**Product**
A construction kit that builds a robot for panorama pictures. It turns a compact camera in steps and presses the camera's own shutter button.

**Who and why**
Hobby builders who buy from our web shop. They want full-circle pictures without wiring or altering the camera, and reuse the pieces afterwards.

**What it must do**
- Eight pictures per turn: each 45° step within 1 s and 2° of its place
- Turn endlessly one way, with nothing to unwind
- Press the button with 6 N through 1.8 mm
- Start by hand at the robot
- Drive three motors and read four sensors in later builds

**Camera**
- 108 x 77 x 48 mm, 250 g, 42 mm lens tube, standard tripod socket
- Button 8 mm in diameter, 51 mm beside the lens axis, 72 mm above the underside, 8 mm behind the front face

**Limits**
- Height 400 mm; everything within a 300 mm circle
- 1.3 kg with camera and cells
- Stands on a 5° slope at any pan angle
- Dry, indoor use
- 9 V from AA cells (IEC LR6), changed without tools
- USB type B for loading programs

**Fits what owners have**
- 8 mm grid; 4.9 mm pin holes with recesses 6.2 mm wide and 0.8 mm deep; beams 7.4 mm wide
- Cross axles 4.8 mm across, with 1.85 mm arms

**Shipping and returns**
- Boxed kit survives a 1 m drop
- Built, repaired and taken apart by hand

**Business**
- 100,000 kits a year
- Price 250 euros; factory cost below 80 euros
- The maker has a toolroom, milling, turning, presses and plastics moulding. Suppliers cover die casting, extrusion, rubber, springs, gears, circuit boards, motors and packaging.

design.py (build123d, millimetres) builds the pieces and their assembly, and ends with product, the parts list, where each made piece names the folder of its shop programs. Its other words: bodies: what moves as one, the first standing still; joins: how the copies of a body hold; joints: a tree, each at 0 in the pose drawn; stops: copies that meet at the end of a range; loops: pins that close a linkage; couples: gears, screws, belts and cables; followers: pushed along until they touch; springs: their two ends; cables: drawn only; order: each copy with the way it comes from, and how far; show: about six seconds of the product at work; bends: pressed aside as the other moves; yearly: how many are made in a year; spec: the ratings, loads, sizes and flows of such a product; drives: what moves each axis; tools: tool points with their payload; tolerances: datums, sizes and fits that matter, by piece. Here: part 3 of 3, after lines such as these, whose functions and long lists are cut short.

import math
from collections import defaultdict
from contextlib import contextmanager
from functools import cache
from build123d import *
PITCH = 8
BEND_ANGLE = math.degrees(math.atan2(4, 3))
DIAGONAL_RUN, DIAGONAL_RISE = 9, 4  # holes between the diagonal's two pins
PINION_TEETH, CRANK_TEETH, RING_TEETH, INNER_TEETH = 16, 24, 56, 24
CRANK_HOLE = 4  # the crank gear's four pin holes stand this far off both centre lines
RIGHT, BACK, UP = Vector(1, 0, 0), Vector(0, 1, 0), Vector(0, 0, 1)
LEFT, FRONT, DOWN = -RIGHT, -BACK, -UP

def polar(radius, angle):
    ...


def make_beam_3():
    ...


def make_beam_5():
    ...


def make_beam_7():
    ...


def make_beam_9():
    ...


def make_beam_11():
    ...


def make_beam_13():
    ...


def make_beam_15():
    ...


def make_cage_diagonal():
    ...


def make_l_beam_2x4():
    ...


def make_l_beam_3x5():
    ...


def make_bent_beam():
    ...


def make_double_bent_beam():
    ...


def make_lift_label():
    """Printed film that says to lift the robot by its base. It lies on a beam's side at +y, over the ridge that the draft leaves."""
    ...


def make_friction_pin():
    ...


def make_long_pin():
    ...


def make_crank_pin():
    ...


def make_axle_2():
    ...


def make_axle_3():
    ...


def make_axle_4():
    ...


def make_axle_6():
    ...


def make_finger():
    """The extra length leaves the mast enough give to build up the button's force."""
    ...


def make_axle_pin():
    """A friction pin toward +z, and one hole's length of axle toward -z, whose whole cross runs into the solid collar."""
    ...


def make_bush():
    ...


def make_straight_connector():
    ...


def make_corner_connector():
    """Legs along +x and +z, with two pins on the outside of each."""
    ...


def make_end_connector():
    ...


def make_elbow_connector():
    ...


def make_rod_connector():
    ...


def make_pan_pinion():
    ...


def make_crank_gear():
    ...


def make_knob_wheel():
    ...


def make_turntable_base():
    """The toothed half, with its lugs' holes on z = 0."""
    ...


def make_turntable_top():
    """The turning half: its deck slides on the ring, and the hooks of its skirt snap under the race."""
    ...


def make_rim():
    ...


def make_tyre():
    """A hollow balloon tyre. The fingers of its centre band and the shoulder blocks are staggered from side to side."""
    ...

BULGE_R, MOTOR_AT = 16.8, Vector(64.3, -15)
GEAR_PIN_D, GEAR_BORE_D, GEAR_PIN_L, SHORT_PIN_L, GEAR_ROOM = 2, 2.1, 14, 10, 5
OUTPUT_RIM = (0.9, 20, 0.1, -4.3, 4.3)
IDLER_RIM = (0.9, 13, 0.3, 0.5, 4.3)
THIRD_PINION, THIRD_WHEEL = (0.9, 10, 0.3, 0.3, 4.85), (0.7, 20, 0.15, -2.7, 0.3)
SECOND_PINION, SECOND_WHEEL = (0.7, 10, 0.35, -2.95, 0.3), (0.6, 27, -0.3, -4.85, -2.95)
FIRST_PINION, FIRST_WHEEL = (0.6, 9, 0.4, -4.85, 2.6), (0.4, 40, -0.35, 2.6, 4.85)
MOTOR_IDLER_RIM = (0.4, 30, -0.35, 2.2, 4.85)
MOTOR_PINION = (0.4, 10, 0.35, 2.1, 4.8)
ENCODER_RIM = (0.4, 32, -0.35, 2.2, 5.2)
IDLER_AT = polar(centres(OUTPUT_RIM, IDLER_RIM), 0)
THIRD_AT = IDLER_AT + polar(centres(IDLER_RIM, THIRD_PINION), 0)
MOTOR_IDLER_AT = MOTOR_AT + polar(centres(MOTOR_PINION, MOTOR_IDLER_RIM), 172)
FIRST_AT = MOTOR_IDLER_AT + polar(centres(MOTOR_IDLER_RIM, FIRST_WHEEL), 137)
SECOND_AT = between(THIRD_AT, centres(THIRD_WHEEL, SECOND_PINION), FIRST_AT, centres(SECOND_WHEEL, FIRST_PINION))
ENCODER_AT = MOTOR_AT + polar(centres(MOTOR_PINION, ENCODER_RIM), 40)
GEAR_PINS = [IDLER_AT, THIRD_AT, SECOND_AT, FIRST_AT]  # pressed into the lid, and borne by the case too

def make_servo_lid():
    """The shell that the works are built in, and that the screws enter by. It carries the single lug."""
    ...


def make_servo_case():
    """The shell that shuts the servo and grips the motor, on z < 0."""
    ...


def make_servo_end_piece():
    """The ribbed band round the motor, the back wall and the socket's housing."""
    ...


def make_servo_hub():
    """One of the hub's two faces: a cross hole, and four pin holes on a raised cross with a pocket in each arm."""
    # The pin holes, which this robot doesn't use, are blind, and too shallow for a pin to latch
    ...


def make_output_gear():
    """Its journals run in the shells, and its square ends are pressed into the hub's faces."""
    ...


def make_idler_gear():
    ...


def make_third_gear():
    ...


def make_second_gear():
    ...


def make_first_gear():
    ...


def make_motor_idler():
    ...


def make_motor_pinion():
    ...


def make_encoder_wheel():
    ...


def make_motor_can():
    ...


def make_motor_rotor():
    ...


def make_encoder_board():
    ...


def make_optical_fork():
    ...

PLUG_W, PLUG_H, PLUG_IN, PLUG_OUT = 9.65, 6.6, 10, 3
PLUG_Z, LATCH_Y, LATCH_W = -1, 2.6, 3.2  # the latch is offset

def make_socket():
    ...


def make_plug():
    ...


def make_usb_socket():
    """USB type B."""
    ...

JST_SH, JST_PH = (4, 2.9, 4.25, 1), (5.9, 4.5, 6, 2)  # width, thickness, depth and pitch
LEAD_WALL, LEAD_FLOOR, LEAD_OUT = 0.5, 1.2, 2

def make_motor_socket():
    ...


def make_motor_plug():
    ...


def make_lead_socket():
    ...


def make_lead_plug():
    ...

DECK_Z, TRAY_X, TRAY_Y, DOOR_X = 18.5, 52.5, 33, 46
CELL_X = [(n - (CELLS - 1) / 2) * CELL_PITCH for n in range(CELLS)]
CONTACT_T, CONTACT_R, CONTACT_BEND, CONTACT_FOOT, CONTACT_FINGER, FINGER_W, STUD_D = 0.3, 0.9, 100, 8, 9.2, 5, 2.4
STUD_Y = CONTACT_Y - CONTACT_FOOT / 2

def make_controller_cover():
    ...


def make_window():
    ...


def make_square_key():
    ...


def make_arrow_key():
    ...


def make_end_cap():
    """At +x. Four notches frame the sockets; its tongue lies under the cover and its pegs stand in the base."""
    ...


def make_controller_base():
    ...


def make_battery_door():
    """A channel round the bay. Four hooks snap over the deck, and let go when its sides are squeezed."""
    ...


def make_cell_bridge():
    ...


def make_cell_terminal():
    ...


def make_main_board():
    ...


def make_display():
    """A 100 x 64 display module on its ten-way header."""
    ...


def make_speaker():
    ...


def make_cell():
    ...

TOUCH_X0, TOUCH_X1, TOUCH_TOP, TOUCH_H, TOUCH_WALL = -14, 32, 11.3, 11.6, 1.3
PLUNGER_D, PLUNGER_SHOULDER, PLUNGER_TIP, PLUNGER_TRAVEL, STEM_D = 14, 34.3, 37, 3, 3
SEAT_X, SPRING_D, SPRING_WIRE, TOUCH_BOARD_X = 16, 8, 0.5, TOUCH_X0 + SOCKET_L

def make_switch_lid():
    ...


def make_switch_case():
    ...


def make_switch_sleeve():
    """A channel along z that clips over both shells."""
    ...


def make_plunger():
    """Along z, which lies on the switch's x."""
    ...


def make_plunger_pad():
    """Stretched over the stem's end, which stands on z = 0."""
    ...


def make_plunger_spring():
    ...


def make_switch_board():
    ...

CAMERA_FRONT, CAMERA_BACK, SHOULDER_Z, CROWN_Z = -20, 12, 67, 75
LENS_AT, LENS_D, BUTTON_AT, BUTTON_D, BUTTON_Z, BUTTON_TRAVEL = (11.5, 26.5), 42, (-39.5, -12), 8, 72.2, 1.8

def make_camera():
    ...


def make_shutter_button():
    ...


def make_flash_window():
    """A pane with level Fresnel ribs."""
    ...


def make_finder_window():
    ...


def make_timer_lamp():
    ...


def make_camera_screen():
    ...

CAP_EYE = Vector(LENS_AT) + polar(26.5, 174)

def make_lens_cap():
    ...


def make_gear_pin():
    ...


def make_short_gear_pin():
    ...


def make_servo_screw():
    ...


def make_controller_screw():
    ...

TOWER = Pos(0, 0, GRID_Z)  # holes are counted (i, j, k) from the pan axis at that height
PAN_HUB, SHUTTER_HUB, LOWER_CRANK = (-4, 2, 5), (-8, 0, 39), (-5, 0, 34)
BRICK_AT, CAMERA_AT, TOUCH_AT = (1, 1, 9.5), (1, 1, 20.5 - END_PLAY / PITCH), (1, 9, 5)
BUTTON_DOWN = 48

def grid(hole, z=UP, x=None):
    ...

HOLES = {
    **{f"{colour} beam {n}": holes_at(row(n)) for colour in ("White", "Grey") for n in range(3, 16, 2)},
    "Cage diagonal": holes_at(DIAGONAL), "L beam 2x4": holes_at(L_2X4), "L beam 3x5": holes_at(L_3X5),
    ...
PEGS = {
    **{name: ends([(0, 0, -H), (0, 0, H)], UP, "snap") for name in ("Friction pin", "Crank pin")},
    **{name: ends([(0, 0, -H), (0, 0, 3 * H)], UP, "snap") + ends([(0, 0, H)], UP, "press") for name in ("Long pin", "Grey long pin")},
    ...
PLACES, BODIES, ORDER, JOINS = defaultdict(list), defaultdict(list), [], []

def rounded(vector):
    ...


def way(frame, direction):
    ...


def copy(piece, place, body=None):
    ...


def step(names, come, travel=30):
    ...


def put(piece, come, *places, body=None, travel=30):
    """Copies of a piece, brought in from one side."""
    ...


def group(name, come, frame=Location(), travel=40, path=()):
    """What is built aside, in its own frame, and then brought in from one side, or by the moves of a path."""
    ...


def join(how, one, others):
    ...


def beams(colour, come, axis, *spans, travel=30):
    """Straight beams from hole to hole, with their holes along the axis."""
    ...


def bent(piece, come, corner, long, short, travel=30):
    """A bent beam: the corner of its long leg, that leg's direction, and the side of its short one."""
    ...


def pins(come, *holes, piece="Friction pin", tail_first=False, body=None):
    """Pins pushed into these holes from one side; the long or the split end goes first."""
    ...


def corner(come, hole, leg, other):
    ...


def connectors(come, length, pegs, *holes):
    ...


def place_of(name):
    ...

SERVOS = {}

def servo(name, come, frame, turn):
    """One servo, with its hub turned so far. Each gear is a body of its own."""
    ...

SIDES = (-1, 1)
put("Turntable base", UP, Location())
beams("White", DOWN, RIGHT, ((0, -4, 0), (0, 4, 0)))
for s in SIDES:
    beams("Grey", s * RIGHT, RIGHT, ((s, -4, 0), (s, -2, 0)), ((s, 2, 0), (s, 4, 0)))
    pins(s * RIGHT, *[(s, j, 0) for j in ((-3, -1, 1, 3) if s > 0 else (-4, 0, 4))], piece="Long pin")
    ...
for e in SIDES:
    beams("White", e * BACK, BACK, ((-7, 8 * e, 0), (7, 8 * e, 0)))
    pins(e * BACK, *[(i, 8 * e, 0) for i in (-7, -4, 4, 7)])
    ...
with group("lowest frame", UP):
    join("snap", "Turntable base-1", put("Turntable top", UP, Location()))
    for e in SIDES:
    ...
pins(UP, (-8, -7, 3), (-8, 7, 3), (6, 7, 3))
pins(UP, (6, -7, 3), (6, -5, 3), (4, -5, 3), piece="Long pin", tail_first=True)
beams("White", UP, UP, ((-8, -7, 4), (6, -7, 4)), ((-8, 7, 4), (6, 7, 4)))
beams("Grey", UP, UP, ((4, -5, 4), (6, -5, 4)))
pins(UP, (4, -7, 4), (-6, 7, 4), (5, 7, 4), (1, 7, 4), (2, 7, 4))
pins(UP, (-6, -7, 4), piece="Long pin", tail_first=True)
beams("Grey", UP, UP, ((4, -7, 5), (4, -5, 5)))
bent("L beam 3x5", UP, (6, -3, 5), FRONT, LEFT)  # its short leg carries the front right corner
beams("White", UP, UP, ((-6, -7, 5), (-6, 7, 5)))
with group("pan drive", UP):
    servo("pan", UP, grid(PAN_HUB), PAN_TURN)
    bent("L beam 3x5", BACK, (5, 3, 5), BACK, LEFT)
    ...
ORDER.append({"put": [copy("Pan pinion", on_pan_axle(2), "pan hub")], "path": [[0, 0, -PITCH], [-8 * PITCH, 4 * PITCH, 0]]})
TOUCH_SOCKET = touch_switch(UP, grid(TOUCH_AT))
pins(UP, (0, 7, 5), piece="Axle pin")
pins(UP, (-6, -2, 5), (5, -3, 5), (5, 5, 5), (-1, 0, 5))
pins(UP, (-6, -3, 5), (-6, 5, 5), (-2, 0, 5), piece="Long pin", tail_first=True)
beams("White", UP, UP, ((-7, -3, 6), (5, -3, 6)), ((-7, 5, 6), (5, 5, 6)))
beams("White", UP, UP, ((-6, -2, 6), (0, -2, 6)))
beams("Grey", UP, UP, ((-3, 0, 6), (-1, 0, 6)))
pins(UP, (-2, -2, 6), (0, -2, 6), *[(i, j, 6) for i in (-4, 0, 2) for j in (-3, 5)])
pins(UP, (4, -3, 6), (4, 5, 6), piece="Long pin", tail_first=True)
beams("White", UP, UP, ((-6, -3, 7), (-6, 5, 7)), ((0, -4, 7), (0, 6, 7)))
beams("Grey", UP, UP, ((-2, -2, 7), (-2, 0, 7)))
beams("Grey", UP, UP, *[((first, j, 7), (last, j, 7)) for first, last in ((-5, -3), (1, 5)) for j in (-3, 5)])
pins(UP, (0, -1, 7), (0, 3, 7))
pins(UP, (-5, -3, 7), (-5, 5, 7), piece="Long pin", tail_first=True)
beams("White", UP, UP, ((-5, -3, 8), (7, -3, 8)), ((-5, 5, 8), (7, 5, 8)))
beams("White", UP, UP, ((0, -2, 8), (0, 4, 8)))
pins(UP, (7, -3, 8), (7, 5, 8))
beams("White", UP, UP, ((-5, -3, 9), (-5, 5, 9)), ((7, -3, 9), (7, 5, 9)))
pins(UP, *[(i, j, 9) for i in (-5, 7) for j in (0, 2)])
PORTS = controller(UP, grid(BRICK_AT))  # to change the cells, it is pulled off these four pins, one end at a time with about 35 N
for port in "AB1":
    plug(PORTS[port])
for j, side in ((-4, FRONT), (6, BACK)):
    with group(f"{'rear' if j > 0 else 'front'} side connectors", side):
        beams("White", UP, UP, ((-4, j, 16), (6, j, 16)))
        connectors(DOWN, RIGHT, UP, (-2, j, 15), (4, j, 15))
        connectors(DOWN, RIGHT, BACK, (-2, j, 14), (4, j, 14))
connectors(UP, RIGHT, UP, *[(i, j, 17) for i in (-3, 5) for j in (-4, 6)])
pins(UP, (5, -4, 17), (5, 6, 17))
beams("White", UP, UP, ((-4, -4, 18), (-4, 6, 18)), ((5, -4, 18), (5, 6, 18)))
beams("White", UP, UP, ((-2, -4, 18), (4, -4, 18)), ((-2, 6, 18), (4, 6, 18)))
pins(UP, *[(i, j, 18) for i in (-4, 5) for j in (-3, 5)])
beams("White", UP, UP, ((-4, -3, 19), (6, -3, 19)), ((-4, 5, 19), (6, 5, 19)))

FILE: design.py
pins(UP, *[(i, j, 19) for i in (-3, -1, 3, 6) for j in (-3, 5)])
DECK = beams("White", UP, UP, *[((i, -7, 20), (i, 7, 20)) for i in (-3, 6)], *[((i, -4, 20), (i, 6, 20)) for i in (-1, 3)])

# ---- the cage: two posts in front and two behind, with the camera between them
for i, j, top, inward in ((-3, -4, 27, BACK), (6, -4, 29, BACK), (3, 4, 27, FRONT), (6, 4, 29, FRONT)):
    with group(f"post {len(ORDER)}", UP):
        corner(UP, (i, j, 21), -inward, UP)
        upright = beams("White", inward, BACK, ((i, j + inward.Y, 21), (i, j + inward.Y, top)))
        join("glue", upright[0], put("Lift label", RIGHT, grid((i, j + inward.Y, 21), BACK, UP), travel=10))
corner(UP, (-3, 4, 21), BACK, UP)
pins(BACK, (-3, -3, 27), (6, -3, 26))  # they keep the camera from tipping forward
pins(UP, (6, 7, 20))
pins(UP, (-3, 7, 20), piece="Long pin", tail_first=True)
beams("White", UP, UP, ((-4, 7, 21), (6, 7, 21)))
pins(UP, (-1, 7, 21))
bent("L beam 3x5", UP, (-4, 7, 22), RIGHT, FRONT)
with group("camera", UP, grid(CAMERA_AT), travel=90):
    panes = [copy(piece, Location()) for piece in ("Flash window", "Finder window", "Timer lamp", "Camera screen")]
    step([copy("Camera", Location()), *panes, copy("Shutter button", Pos(*BUTTON_AT, BUTTON_Z), "button")], UP)
    join("glue", "Camera-1", panes)  # they come fitted in the bought camera
    join("press", "Camera-1", put("Lens cap", FRONT, Location()))  # pushed on, and pulled off by hand before use
join("rests", "Camera-1", DECK)
pins(UP, (-3, -5, 21), (-2, 7, 22), piece="Axle pin")
pins(UP, (-4, 7, 22))

# ---- the mast, the shutter servo, the cranks and the rods
on_shutter_axle = lambda i, z=RIGHT: grid((i, *SHUTTER_HUB[1:]), z)
RODS = {"front rod": Vector(0, -CRANK_HOLE, CRANK_HOLE) / PITCH, "rear rod": Vector(0, CRANK_HOLE, -CRANK_HOLE) / PITCH}
LOOPS = [("lower crank", rod) for rod in RODS]
with group("mast", UP, travel=90):
    servo("shutter", UP, grid(SHUTTER_HUB, LEFT, DOWN), 0)
    bent("Double bent beam", FRONT, (-8, -1, 26), UP, BACK)
    pins(RIGHT, (-7, -1, 30), (-7, -1, 31), piece="Long pin")
    bent("L beam 3x5", RIGHT, (-6, -1, 34), DOWN, BACK)
    pins(RIGHT, (-8, 2, 36))
    pins(RIGHT, (-8, 2, 38), piece="Axle pin")
    bent("L beam 2x4", RIGHT, (-7, 2, 35), UP, BACK)
    pins(RIGHT, (-7, 2, 35))
    pins(RIGHT, (-7, 3, 35), piece="Long pin", tail_first=True)
    bent("L beam 2x4", RIGHT, (-6, 3, 35), FRONT, DOWN)
    pins(RIGHT, (-6, 3, 34))
    pins(RIGHT, (-8, 3, 24), piece="Axle pin", tail_first=True)
    connectors(RIGHT, UP, BACK, (-7, 3, 25))
    beams("White", RIGHT, RIGHT, ((-5, 3, 23), (-5, 3, 35)))
    connectors(RIGHT, UP, RIGHT, (-4, 3, 26))
    pins(LEFT, (-8, -1, 27))
    pins(LEFT, (-8, -1, 26), piece="Grey long pin")
    bent("L beam 2x4", RIGHT, (-7, -2, 26), DOWN, BACK)
    pins(LEFT, (-7, -2, 23), piece="Axle pin", tail_first=True)
    bent("L beam 3x5", LEFT, (-8, -2, 23), DOWN, BACK)
    pins(LEFT, (-8, -1, 23), piece="Long pin")
    beams("Grey", LEFT, RIGHT, ((-9, -1, 23), (-9, -1, 27)))
    connectors(RIGHT, BACK, UP, (-7, 0, 23))  # the mast's foot
    with group("outrigger", DOWN, travel=10):
        bent("Double bent beam", UP, (-7, -3, 22), BACK, RIGHT)
        pins(UP, (-7, 3, 22), piece="Axle pin", tail_first=True)
        bent("Bent beam", UP, (-4, 7, 23), polar(1, 180 + BEND_ANGLE), polar(1, BEND_ANGLE - 90))
    pins(RIGHT, (-8, -2, 19), (-8, -2, 21))
    put("Straight connector", RIGHT, grid((-7, -2, 20), BACK, UP), travel=10)  # reaches under the outrigger
    put("Axle 6", LEFT, on_shutter_axle(-10.5), body="shutter hub", travel=50)
    put("Knob wheel", LEFT, on_shutter_axle(-10), body="shutter hub")
    put("Bush", RIGHT, on_shutter_axle(-6), body="shutter hub")
    put("Crank gear", RIGHT, on_shutter_axle(-5), body="shutter hub")
    pins(RIGHT, (-6, *LOWER_CRANK[1:]), piece="Axle pin", body="lower crank")
    put("Crank gear", RIGHT, grid(LOWER_CRANK, RIGHT), body="lower crank")
    for body, k in (("shutter hub", SHUTTER_HUB[2]), ("lower crank", LOWER_CRANK[2])):
        pins(RIGHT, *[Vector(-5, 0, k) + throw for throw in RODS.values()], piece="Crank pin", body=body)
    for rod, throw in RODS.items():
        on_rod = lambda k: Vector(-4, 0, k) + throw
        with group(rod, RIGHT):
            put("Rod connector", UP, grid(on_rod(SHUTTER_HUB[2]), RIGHT, UP), body=rod)
            put("Axle 4", DOWN, grid(on_rod(SHUTTER_HUB[2] - 0.5), DOWN), body=rod)
            put("Rod connector", DOWN, grid(on_rod(LOWER_CRANK[2]), RIGHT, UP), body=rod)
            if rod == "front rod":
                [FINGER] = put("Finger", DOWN, grid(on_rod(LOWER_CRANK[2] - 0.5), DOWN), body=rod)

# ---- the cage's front diagonal and rear rail
pins(FRONT, (-3, -3, 25), (-3 + DIAGONAL_RUN, -3, 25 + DIAGONAL_RISE))
put("Cage diagonal", FRONT, grid((-3, -4, 25), BACK, Vector(DIAGONAL_RUN, 0, DIAGONAL_RISE).normalized()))
pins(BACK, (-4, 3, 27), (3, 3, 27), (6, 3, 27))
beams("White", BACK, BACK, ((-4, 4, 27), (6, 4, 27)))
pins(BACK, (2, 4, 27), (4, 4, 27), (5, 4, 27))  # spare pins


def kit_joins():
    """Each pin's ends snap into their holes, a long pin's ribs grip in its middle one, and each axle is pressed into its cross holes."""
    def spots(table):
        for piece, features in table.items():
            for number, place in enumerate(PLACES.get(piece, []), 1):
                for point, axis, *how in features:
                    yield (tuple(round(v, 1) + 0 for v in (place * Pos(point)).position + Vector(0.01, 0.01, 0.01)), tuple(round(abs(v), 2) for v in way(place, axis))), f"{piece}-{number}", *how

    holes = dict(spots(HOLES))
    body = {name: key for key, names in BODIES.items() for name in names}
    return [list(pair) for pair in dict.fromkeys((name, holes[spot], how) for spot, name, how in spots(PEGS) if spot in holes and (body[name], body[holes[spot]]) not in LOOPS and (how == "snap" or body[name] == body[holes[spot]]))]


# ================================================================ motion
def point(frame, *xyz):
    return rounded((frame * Pos(*xyz)).position)


def hinge(name, on, place, **more):
    return {"name": name, "type": "hinge", "on": on, "moves": name, "at": rounded(place.position), "axis": rounded(way(place, UP)), **more}


TOUCH_FRAME, BRICK_FRAME, CAMERA_FRAME = TOWER * grid(TOUCH_AT), TOWER * grid(BRICK_AT), TOWER * grid(CAMERA_AT)
crank_pin_at = lambda k, throw: TOWER * grid(Vector(-4, 0, k) + throw, RIGHT)
JOINTS = [
    hinge("pan", "base", TOWER, moves="tower"),  # endless: no cable crosses it. It steps one way only, so the backlash stays on one side
    hinge("pan hub", "tower", SERVOS["pan"]["frame"]),
    hinge("shutter", "tower", TOWER * grid(SHUTTER_HUB, RIGHT), moves="shutter hub", range=[0, BUTTON_DOWN]),
    hinge("lower crank", "tower", TOWER * grid(LOWER_CRANK, RIGHT)),
    *[hinge(rod, "shutter hub", crank_pin_at(SHUTTER_HUB[2], throw)) for rod, throw in RODS.items()],
    {"name": "button", "type": "slide", "on": "tower", "moves": "button", "at": point(CAMERA_FRAME, *BUTTON_AT, BUTTON_Z), "axis": [0, 0, -1], "range": [0, BUTTON_TRAVEL]},
    {"name": "plunger", "type": "slide", "on": "tower", "moves": "plunger", "at": point(TOUCH_FRAME, TOUCH_X1, 0, 0), "axis": [-1, 0, 0], "range": [0, PLUNGER_TRAVEL]},
]
COUPLES = [{"follows": "pan hub", "drive": "pan", "ratio": RING_TEETH / PINION_TEETH, "between": ["Pan pinion-1", "Turntable base-1"]}]
STAGES = [("idler gear", IDLER_AT, OUTPUT_RIM, IDLER_RIM), ("third gear", THIRD_AT, IDLER_RIM, THIRD_PINION), ("second gear", SECOND_AT, THIRD_WHEEL, SECOND_PINION),
          ("first gear", FIRST_AT, SECOND_WHEEL, FIRST_PINION), ("motor idler", MOTOR_IDLER_AT, FIRST_WHEEL, MOTOR_IDLER_RIM), ("motor pinion", MOTOR_AT, MOTOR_IDLER_RIM, MOTOR_PINION),
          ("encoder wheel", ENCODER_AT, MOTOR_PINION, ENCODER_RIM)]
for name, hub, sense in (("pan", "pan hub", 1), ("shutter", "shutter", -1)):
    driver, train = hub, SERVOS[name]["train"]
    for n, (gear, at, mate, own) in enumerate(STAGES):
        JOINTS.append(hinge(f"{name} {gear}", "tower", SERVOS[name]["frame"] * Pos(at)))
        COUPLES.append({"follows": f"{name} {gear}", "drive": driver, "ratio": -mate[1] / own[1] * (sense if n == 0 else 1), "between": [train[n + 1], train[n]]})
        driver = f"{name} {gear}"

# ================================================================ cables
# Supply: six AA cells, 9 V, 2 A at most, by two leads to the main board's reverse diode, fuse and power switch. The enter key switches it on.
# The board makes 5 V (ports, encoders, speaker) and 3.3 V (both processors, display, radio).
# Pan motor: bridge of port A, 0.7 A (limited to 1 A; a resettable fuse in the servo holds 0.5), first pair of cable A; its encoder has the other two pairs (5 V and ground, two channels).
# Shutter motor and encoder: the same from port B, by cable B. Touch switch: analogue input of port 1, by cable 1. The camera runs on its own battery.
# There are no brakes (the bridges short the motors) and no stop button: the back key has the co-processor open the power switch.
CABLE_T, PAIR_PITCH = 2.4, 1.8
CABLE_A = [((-70, -15, 131), UP), ((-91, -13, 122), UP), ((-105, 8, 113), UP), ((-96, 36, 102), UP), ((-66, 57, 96), UP), ((-27, 66, 95), UP), ((22, 69, 94), UP), ((62, 66, 86), UP), ((83, 44, 79), UP), ((85, 16, 76), UP)]
CABLE_B = [((-72, 1, 141), BACK), ((-92, -9, 151), BACK), ((-107, -24, 174), Vector(0.3, 1, 0)), ((-96, -36, 193), Vector(0.5, 1, 0)), ((-70, -46, 186), Vector(0.6, 1, 0)), ((-55, -45, 164), Vector(0.8, 0.6, 0)),
           ((-55, -34, 139), Vector(0.9, 0.3, 0)), ((-62, -8, 130), RIGHT), ((-73, 7, 145), Vector(0.8, 0.6, 0)), ((-81, 14, 175), Vector(0.4, 1, 0)), ((-80, 18, 205), Vector(1, 0.8, 0)), ((-72, 20, 228), RIGHT)]
CABLE_1 = [((80, -10, 135), Vector(0, 0.6, 0.8)), ((88, 12, 131), UP), ((85, 40, 128), UP), ((70, 62, 124), UP), ((44, 73, 118), UP), ((14, 79, 109), UP), ((-8, 81, 98), UP), ((-19, 78, 85), UP)]
CAP_CORD = [(-1, -27, 226), (8, -38, 220), (20, -48, 207), (29, -58, 195), (39, -64, 189), (52, -67, 185), (62, -66, 182), (56, -62, 180), (42, -60, 184)]


def cable(diameter, colour, points, start, end):
    """A cable on the tower through these points, which leaves and arrives in the given directions."""
    points = [Vector(p) for p in points]
    ways = [start, *[(c - a).normalized() for a, c in zip(points, points[2:])], end]
    return {"d": diameter, "finish": colour, "through": [["tower", rounded(p), rounded(w)] for p, w in zip(points, ways)]}


def flat_cable(start, course, end):
    plugs = [place_of(start), place_of(end)]
    tails = [((place * Pos(PLUG_OUT, 0, PLUG_Z)).position, way(place, BACK)) for place in plugs]
    course, across = [tails[0], *[(Vector(p), w.normalized()) for p, w in course], tails[1]], []
    for _, width in course:
        across.append(-width if across and width.dot(across[-1]) < 0 else width)
    return [cable(CABLE_T, "black plastic", [p + w * (n * PAIR_PITCH) for (p, _), w in zip(course, across)], way(plugs[0], RIGHT), way(plugs[1], LEFT)) for n in (-1, 0, 1)]


CABLES = flat_cable(PORTS["A"], CABLE_A, SERVOS["pan"]["socket"]) + flat_cable(PORTS["B"], CABLE_B, SERVOS["shutter"]["socket"]) + flat_cable(PORTS["1"], CABLE_1, TOUCH_SOCKET)
CABLES.append(cable(1.2, "black cloth", [point(CAMERA_FRAME, CAP_EYE.X, CAMERA_FRONT - 7, CAP_EYE.Y), *CAP_CORD], FRONT, LEFT))

# Each inner lead has slack and ends in a keyed plug. Their courses, in the servo's and the controller's frames
LEAD_COLOURS = {-1: "red plastic", 1: "black plastic"}  # by the side of the plug: the red one is on its first pin
MOTOR_LEAD = [(74.5, -21.2, -6.5), (78, -21.2, -6.8), (80, -17.5, -7.8), (80.8, -12, -9.3)]
CELL_LEAD = [(33.5, -19.7, 17.7), (29.5, -20, 19.4), (23, -20.5, 21.3), (11, -22.5, 21.3), (5.5, -27.5, 21), (2.5, -31.5, 21.8)]
CELL_LEAD_LOOP = [(0.5, -32.6, 26), (2, -31, 32.5), (9, -25.5, 35.5), (26, -24.5, 37)]
SPEAKER_LEAD = [(1.5, 30.9, 30.6), (4, 26, 30), (13, 22, 29), (23, 20.5, 28.5), (34, 21, 29.5), (38, 23.5, 33), (34.5, 25.2, 36.6), (28.5, 25.2, 36.6)]


def lead(diameter, frame, course, start, plug, pitch, side):
    end = place_of(plug)
    return cable(diameter, LEAD_COLOURS[side], [point(frame, *p) for p in course] + [point(end, side * pitch / 2, 0, LEAD_OUT)], way(frame, start), way(end, DOWN))


for side in SIDES:
    for unit in SERVOS.values():
        CABLES.append(lead(0.8, unit["frame"], [(x, y, z - side / 2) for x, y, z in MOTOR_LEAD], polar(1, -30), unit["lead"], JST_SH[3], side))
    from_terminal = [(CELL_X[0] * side, CONTACT_FOOT / 3 - STUD_Y, DECK_Z - 0.9)] + [(-side * x, y, z) for x, y, z in CELL_LEAD]
    CABLES.append(lead(1.2, BRICK_FRAME, from_terminal + [(x - side, y + (x > 0) * side, z) for x, y, z in CELL_LEAD_LOOP], side * RIGHT, PORTS["cells"], JST_PH[3], side))
    CABLES.append(lead(0.8, BRICK_FRAME, [(x, y, z - side / 2) for x, y, z in SPEAKER_LEAD], FRONT, PORTS["speaker"], JST_PH[3], side))

WHITE, GREY, LIGHT, BLACK = "#eeeeec plastic", "#565b60 plastic", "#a9adb2 plastic", "#151515 plastic"
ORANGE, BLUE, SERVO_WHITE, IVORY = "#f07a10 plastic", "#1f5fd0 plastic", "#dcdce0 plastic", "#f2eedd plastic"
ABS, POM, PA6, PA6_GF30 = "ABS", "acetal (POM)", "PA6", "PA6-GF30"
CAMERA = "compact camera 5 megapixel with battery"
MOTOR = "brushed DC motor 9 V, 8200 rpm, 4.5 mNm rated, 13 mNm stall, 24 x 20"


def made(folder, material, finish, **more):
    return {"folder": folder, "material": material, "finish": finish, **more}


def bought(name, material, finish, grams):
    return {"bought": name, "material": material, "finish": finish, "grams": grams}


PIECES = {
    **{f"White beam {n}": made(f"beam_{n}", ABS, WHITE) for n in (7, 9, 11, 13, 15)},
    **{f"Grey beam {n}": made(f"beam_{n}", ABS, GREY) for n in (3, 5)},
    "Cage diagonal": made("cage_diagonal", ABS, WHITE),
    "L beam 2x4": made("l_beam_2x4", ABS, GREY),
    "L beam 3x5": made("l_beam_3x5", ABS, GREY),
    "Bent beam": made("bent_beam", ABS, GREY),
    "Double bent beam": made("double_bent_beam", ABS, GREY),
    "Friction pin": made("friction_pin", POM, BLACK),
    "Long pin": made("long_pin", POM, BLACK),
    "Grey long pin": made("long_pin", POM, LIGHT),
    "Crank pin": made("crank_pin", POM, BLACK, flexible=True),  # only its slit ends give, as a rod is pushed on
    "Axle pin": made("axle_pin", POM, BLUE),
    **{f"Axle {n}": made(f"axle_{n}", POM, BLACK) for n in (2, 3, 4, 6)},
    "Finger": made("finger", POM, ORANGE),  # its colour tells it from the four-hole axles
    "Bush": made("bush", POM, LIGHT),
    "Straight connector": made("straight_connector", POM, LIGHT),
    "Corner connector": made("corner_connector", POM, LIGHT),
    "End connector": made("end_connector", ABS, BLACK),
    "Elbow connector": made("elbow_connector", ABS, BLACK),
    "Rod connector": made("rod_connector", ABS, BLACK),
    "Pan pinion": made("pan_pinion", POM, LIGHT),
    "Crank gear": made("crank_gear", POM, LIGHT),
    "Knob wheel": made("knob_wheel", ABS, BLACK),
    "Turntable base": made("turntable_base", PA6, BLACK),

    "Turntable top": made("turntable_top", POM, GREY),
    "Rim": made("rim", ABS, LIGHT),
    "Tyre": made("tyre", "rubber NR", "black rubber"),
    "Servo case": made("servo_case", ABS, SERVO_WHITE),
    "Servo lid": made("servo_lid", ABS, SERVO_WHITE),
    "Servo end piece": made("servo_end_piece", ABS, GREY),
    "Servo hub": made("servo_hub", ABS, ORANGE),
    "Output gear": made("output_gear", POM, IVORY),
    "Idler gear": made("idler_gear", PA6, IVORY),
    "Third gear": made("third_gear", POM, IVORY),
    "Second gear": made("second_gear", PA6_GF30, IVORY),  # its pinion has the most loaded teeth
    "First gear": made("first_gear", POM, IVORY),
    "Motor idler": made("motor_idler", PA6, IVORY),
    "Motor pinion": made("motor_pinion", POM, IVORY),
    "Encoder wheel": made("encoder_wheel", PA6, BLACK),
    "Encoder board": made("encoder_board", "FR4", "green paint"),
    "Motor": bought(MOTOR, "steel", "zinc steel", 26),
    "Motor rotor": bought(MOTOR, "steel", "copper", 14),
    "Optical fork": bought("optical fork encoder, two channels, 5 V, surface mount", "PC", BLACK, 0.2),
    "Motor socket": bought("JST SH socket, 2 ways, side entry, surface mount, 1 A", PA6, IVORY, 0.1),
    "Motor plug": bought("JST SH plug, 2 ways, 1 A", PA6, IVORY, 0.1),
    "Gear pin": {"bought": f"ISO2338 {GEAR_PIN_D}x{GEAR_PIN_L}"},
    "Short gear pin": {"bought": f"ISO2338 {GEAR_PIN_D}x{SHORT_PIN_L}"},
    "Servo screw": {"bought": "TAPPING 1.7x8"},
    "Controller cover": made("controller_cover", ABS, SERVO_WHITE),
    "Controller base": made("controller_base", ABS, GREY, set=True),
    "End cap": made("end_cap", ABS, GREY),
    "Battery door": made("battery_door", ABS, GREY),
    "Window": made("window", "PC", "clear"),
    "Enter key": made("square_key", "silicone", "#f07a10 rubber"),
    "Back key": made("square_key", "silicone", "#565b60 rubber"),
    "Arrow key": made("arrow_key", "silicone", "#a9adb2 rubber"),
    "Cell bridge": made("cell_bridge", "phosphor bronze", "nickel", flexible=True),
    "Cell terminal": made("cell_terminal", "phosphor bronze", "nickel", flexible=True),
    "Main board": made("main_board", "FR4", "green paint"),
    "Display": bought("graphic LCD module 100 x 64, 3.3 V, SPI", "glass", "#7d8872 paint", 9),
    "Speaker": bought("speaker 16 ohm 0.3 W, 13 mm", "steel", "blackened steel", 1.2),
    "Port socket": bought("modular socket 6P6C, side entry, 1.5 A", "PBT-GF30", LIGHT, 1.6),
    "USB socket": bought("USB socket type B", "steel", "nickel", 3),
    "Lead socket": bought("JST PH socket, 2 ways, top entry, 2 A", PA6, IVORY, 0.1),
    "Lead plug": bought("JST PH plug, 2 ways, 2 A", PA6, IVORY, 0.1),
    "Cell": {"bought": "CELL AA", "grams": 23},
    "Controller screw": {"bought": "TAPPING 2.2x13"},
    "Switch case": made("switch_case", ABS, GREY),
    "Switch lid": made("switch_lid", ABS, GREY),
    "Switch sleeve": made("switch_sleeve", ABS, SERVO_WHITE),
    "Plunger": made("plunger", POM, ORANGE),
    "Plunger pad": made("plunger_pad", "silicone", "#a9adb2 rubber"),
    "Plunger spring": made("plunger_spring", "spring steel", "steel"),
    "Switch board": made("switch_board", "FR4", "green paint"),
    "Cable socket": bought("modular socket 6P6C, top entry, 1.5 A", "PBT-GF30", GREY, 1.6),
    "Plug": bought("modular plug 6P6C with offset latch, 1.5 A", "PC", "clear", 1),
    "Camera": bought(CAMERA, "aluminium", "#c4c4c4 paint", 243),
    "Shutter button": bought(CAMERA, "aluminium", "chrome", 1),
    "Flash window": bought(CAMERA, "acrylic", "#8f9694 plastic", 0.5),
    "Finder window": bought(CAMERA, "glass", "#2a3034 plastic", 0.2),
    "Timer lamp": bought(CAMERA, "acrylic", "#5a2a28 plastic", 0.1),
    "Camera screen": bought(CAMERA, "glass", "#0c0e10 plastic", 2),
    "Lens cap": bought("lens cap 42 mm with cord", "HDPE", "#1b2028 plastic", 4),
    "Lift label": bought("printed label 40 x 6.8 mm, removable", "PC", ORANGE, 0.03),
}

if __name__ == "__main__":
    def copies(piece, shape):
        return [place * shape for place in PLACES[piece]]

    assembly = Compound(children=[
        *copies("White beam 7", make_beam_7()),  # White beam 7
        *copies("White beam 9", make_beam_9()),  # White beam 9
        *copies("White beam 11", make_beam_11()),  # White beam 11
        *copies("White beam 13", make_beam_13()),  # White beam 13
        *copies("White beam 15", make_beam_15()),  # White beam 15
        *copies("Grey beam 3", make_beam_3()),  # Grey beam 3
        *copies("Grey beam 5", make_beam_5()),  # Grey beam 5
        *copies("Cage diagonal", make_cage_diagonal()),  # Cage diagonal
        *copies("L beam 2x4", make_l_beam_2x4()),  # L beam 2x4
        *copies("L beam 3x5", make_l_beam_3x5()),  # L beam 3x5
        *copies("Bent beam", make_bent_beam()),  # Bent beam
        *copies("Double bent beam", make_double_bent_beam()),  # Double bent beam
        *copies("Friction pin", make_friction_pin()),  # Friction pin
        *copies("Long pin", make_long_pin()),  # Long pin
        *copies("Grey long pin", make_long_pin()),  # Grey long pin
        *copies("Crank pin", make_crank_pin()),  # Crank pin
        *copies("Axle pin", make_axle_pin()),  # Axle pin
        *copies("Axle 2", make_axle_2()),  # Axle 2
        *copies("Axle 3", make_axle_3()),  # Axle 3
        *copies("Axle 4", make_axle_4()),  # Axle 4
        *copies("Axle 6", make_axle_6()),  # Axle 6
        *copies("Finger", make_finger()),  # Finger
        *copies("Bush", make_bush()),  # Bush
        *copies("Straight connector", make_straight_connector()),  # Straight connector
        *copies("Corner connector", make_corner_connector()),  # Corner connector
        *copies("End connector", make_end_connector()),  # End connector
        *copies("Elbow connector", make_elbow_connector()),  # Elbow connector
        *copies("Rod connector", make_rod_connector()),  # Rod connector
        *copies("Pan pinion", make_pan_pinion()),  # Pan pinion
        *copies("Crank gear", make_crank_gear()),  # Crank gear
        *copies("Knob wheel", make_knob_wheel()),  # Knob wheel
        *copies("Turntable base", make_turntable_base()),  # Turntable base
        *copies("Turntable top", make_turntable_top()),  # Turntable top
        *copies("Rim", make_rim()),  # Rim
        *copies("Tyre", make_tyre()),  # Tyre
        *copies("Servo case", make_servo_case()),  # Servo case
        *copies("Servo lid", make_servo_lid()),  # Servo lid
        *copies("Servo end piece", make_servo_end_piece()),  # Servo end piece
        *copies("Servo hub", make_servo_hub()),  # Servo hub
        *copies("Output gear", make_output_gear()),  # Output gear
        *copies("Idler gear", make_idler_gear()),  # Idler gear
        *copies("Third gear", make_third_gear()),  # Third gear
        *copies("Second gear", make_second_gear()),  # Second gear
        *copies("First gear", make_first_gear()),  # First gear
        *copies("Motor idler", make_motor_idler()),  # Motor idler
        *copies("Motor pinion", make_motor_pinion()),  # Motor pinion
        *copies("Encoder wheel", make_encoder_wheel()),  # Encoder wheel
        *copies("Encoder board", make_encoder_board()),  # Encoder board
        *copies("Motor", make_motor_can()),  # Motor
        *copies("Motor rotor", make_motor_rotor()),  # Motor rotor
        *copies("Optical fork", make_optical_fork()),  # Optical fork
        *copies("Motor socket", make_motor_socket()),  # Motor socket
        *copies("Motor plug", make_motor_plug()),  # Motor plug
        *copies("Gear pin", make_gear_pin()),  # Gear pin
        *copies("Short gear pin", make_short_gear_pin()),  # Short gear pin
        *copies("Servo screw", make_servo_screw()),  # Servo screw
        *copies("Controller cover", make_controller_cover()),  # Controller cover
        *copies("Controller base", make_controller_base()),  # Controller base
        *copies("End cap", make_end_cap()),  # End cap
        *copies("Battery door", make_battery_door()),  # Battery door
        *copies("Window", make_window()),  # Window
        *copies("Enter key", make_square_key()),  # Enter key
        *copies("Back key", make_square_key()),  # Back key
        *copies("Arrow key", make_arrow_key()),  # Arrow key
        *copies("Cell bridge", make_cell_bridge()),  # Cell bridge
        *copies("Cell terminal", make_cell_terminal()),  # Cell terminal
        *copies("Main board", make_main_board()),  # Main board
        *copies("Display", make_display()),  # Display
        *copies("Speaker", make_speaker()),  # Speaker
        *copies("Port socket", make_socket()),  # Port socket
        *copies("USB socket", make_usb_socket()),  # USB socket
        *copies("Lead socket", make_lead_socket()),  # Lead socket
        *copies("Lead plug", make_lead_plug()),  # Lead plug
        *copies("Cell", make_cell()),  # Cell
        *copies("Controller screw", make_controller_screw()),  # Controller screw
        *copies("Switch case", make_switch_case()),  # Switch case
        *copies("Switch lid", make_switch_lid()),  # Switch lid
        *copies("Switch sleeve", make_switch_sleeve()),  # Switch sleeve
        *copies("Plunger", make_plunger()),  # Plunger
        *copies("Plunger pad", make_plunger_pad()),  # Plunger pad
        *copies("Plunger spring", make_plunger_spring()),  # Plunger spring
        *copies("Switch board", make_switch_board()),  # Switch board
        *copies("Cable socket", make_socket()),  # Cable socket
        *copies("Plug", make_plug()),  # Plug
        *copies("Camera", make_camera()),  # Camera
        *copies("Shutter button", make_shutter_button()),  # Shutter button
        *copies("Flash window", make_flash_window()),  # Flash window
        *copies("Finder window", make_finder_window()),  # Finder window
        *copies("Timer lamp", make_timer_lamp()),  # Timer lamp
        *copies("Camera screen", make_camera_screen()),  # Camera screen
        *copies("Lens cap", make_lens_cap()),  # Lens cap
        *copies("Lift label", make_lift_label()),  # Lift label
    ])

SERVO_TORQUE, SERVO_STALL, SERVO_RPM, PAN_EFFICIENCY = 0.17, 0.5, 170, 0.9  # the servo's own stall; the bridge's 1 A holds it to 0.4 N m
PAN_RATIO, PICTURES = RING_TEETH / PINION_TEETH, 8
product = {
    "name": "Panorama camera robot",
    "yearly": 100000,
    "pieces": PIECES,
    "bodies": dict(BODIES),
    "joins": kit_joins() + JOINS,  # the snaps of turntable, crank pins and lower crank hold only along the axis, and turn
    "joints": JOINTS,
    "couples": COUPLES,
    "loops": [{"between": [rod, "lower crank"], "at": rounded(crank_pin_at(LOWER_CRANK[2], throw).position), "axis": [1, 0, 0]} for rod, throw in RODS.items()],
    "followers": [{"joint": "button", "between": ["Shutter button-1", FINGER], "toward": -1}],
    "stops": [{"joint": "plunger", "at": at, "between": ["Plunger-1", "Switch case-1"]} for at in (0, PLUNGER_TRAVEL)],
    "bends": [["Plunger pad-1", "Switch board-1"]],
    "springs": [{"copy": "Plunger spring-1", "from": ["tower", point(TOUCH_FRAME, SEAT_X, 0, 0)], "to": ["plunger", point(TOUCH_FRAME, TOUCH_X1, 0, 0)]}],
    "drives": [
        {"joint": "pan", "by": SERVOS["pan"]["motor"], "rated": round(SERVO_TORQUE * PAN_RATIO * PAN_EFFICIENCY, 2), "peak": round(SERVO_STALL * PAN_RATIO * PAN_EFFICIENCY, 2), "speed": round(6 * SERVO_RPM / PAN_RATIO)},
        {"joint": "shutter", "by": SERVOS["shutter"]["motor"], "rated": SERVO_TORQUE, "peak": SERVO_STALL, "speed": 6 * SERVO_RPM},
    ],
    "tools": [{"on": "Camera-1", "at": point(CAMERA_FRAME, LENS_AT[0], CAMERA_FRONT, LENS_AT[1]), "payload_kg": 0.25}],
    "tolerances": {shell: {"features": [{"at": [*rounded(at)[:2], side * (GEAR_ROOM + 1)], "position": 0.14} for at in GEAR_PINS]} for shell, side in (("Servo lid", 1), ("Servo case", -1))},
    "cables": CABLES,
    "order": ORDER,
    "show": [move for n in range(1, PICTURES + 1) for move in ({"move": {"shutter": BUTTON_DOWN}, "seconds": 0.25}, {"move": {"shutter": 0}, "seconds": 0.2}, {"move": {"pan": n * 360 / PICTURES}, "seconds": 0.4})],
    "spec": {"grams": 1050, "volts": 9, "size": [None, None, 365],
             "work": [{"drive": "shutter", "by": "motor", "out": "button", "travel": BUTTON_TRAVEL, "newtons": 6, "rated": 1000 * SERVO_TORQUE}]},
}
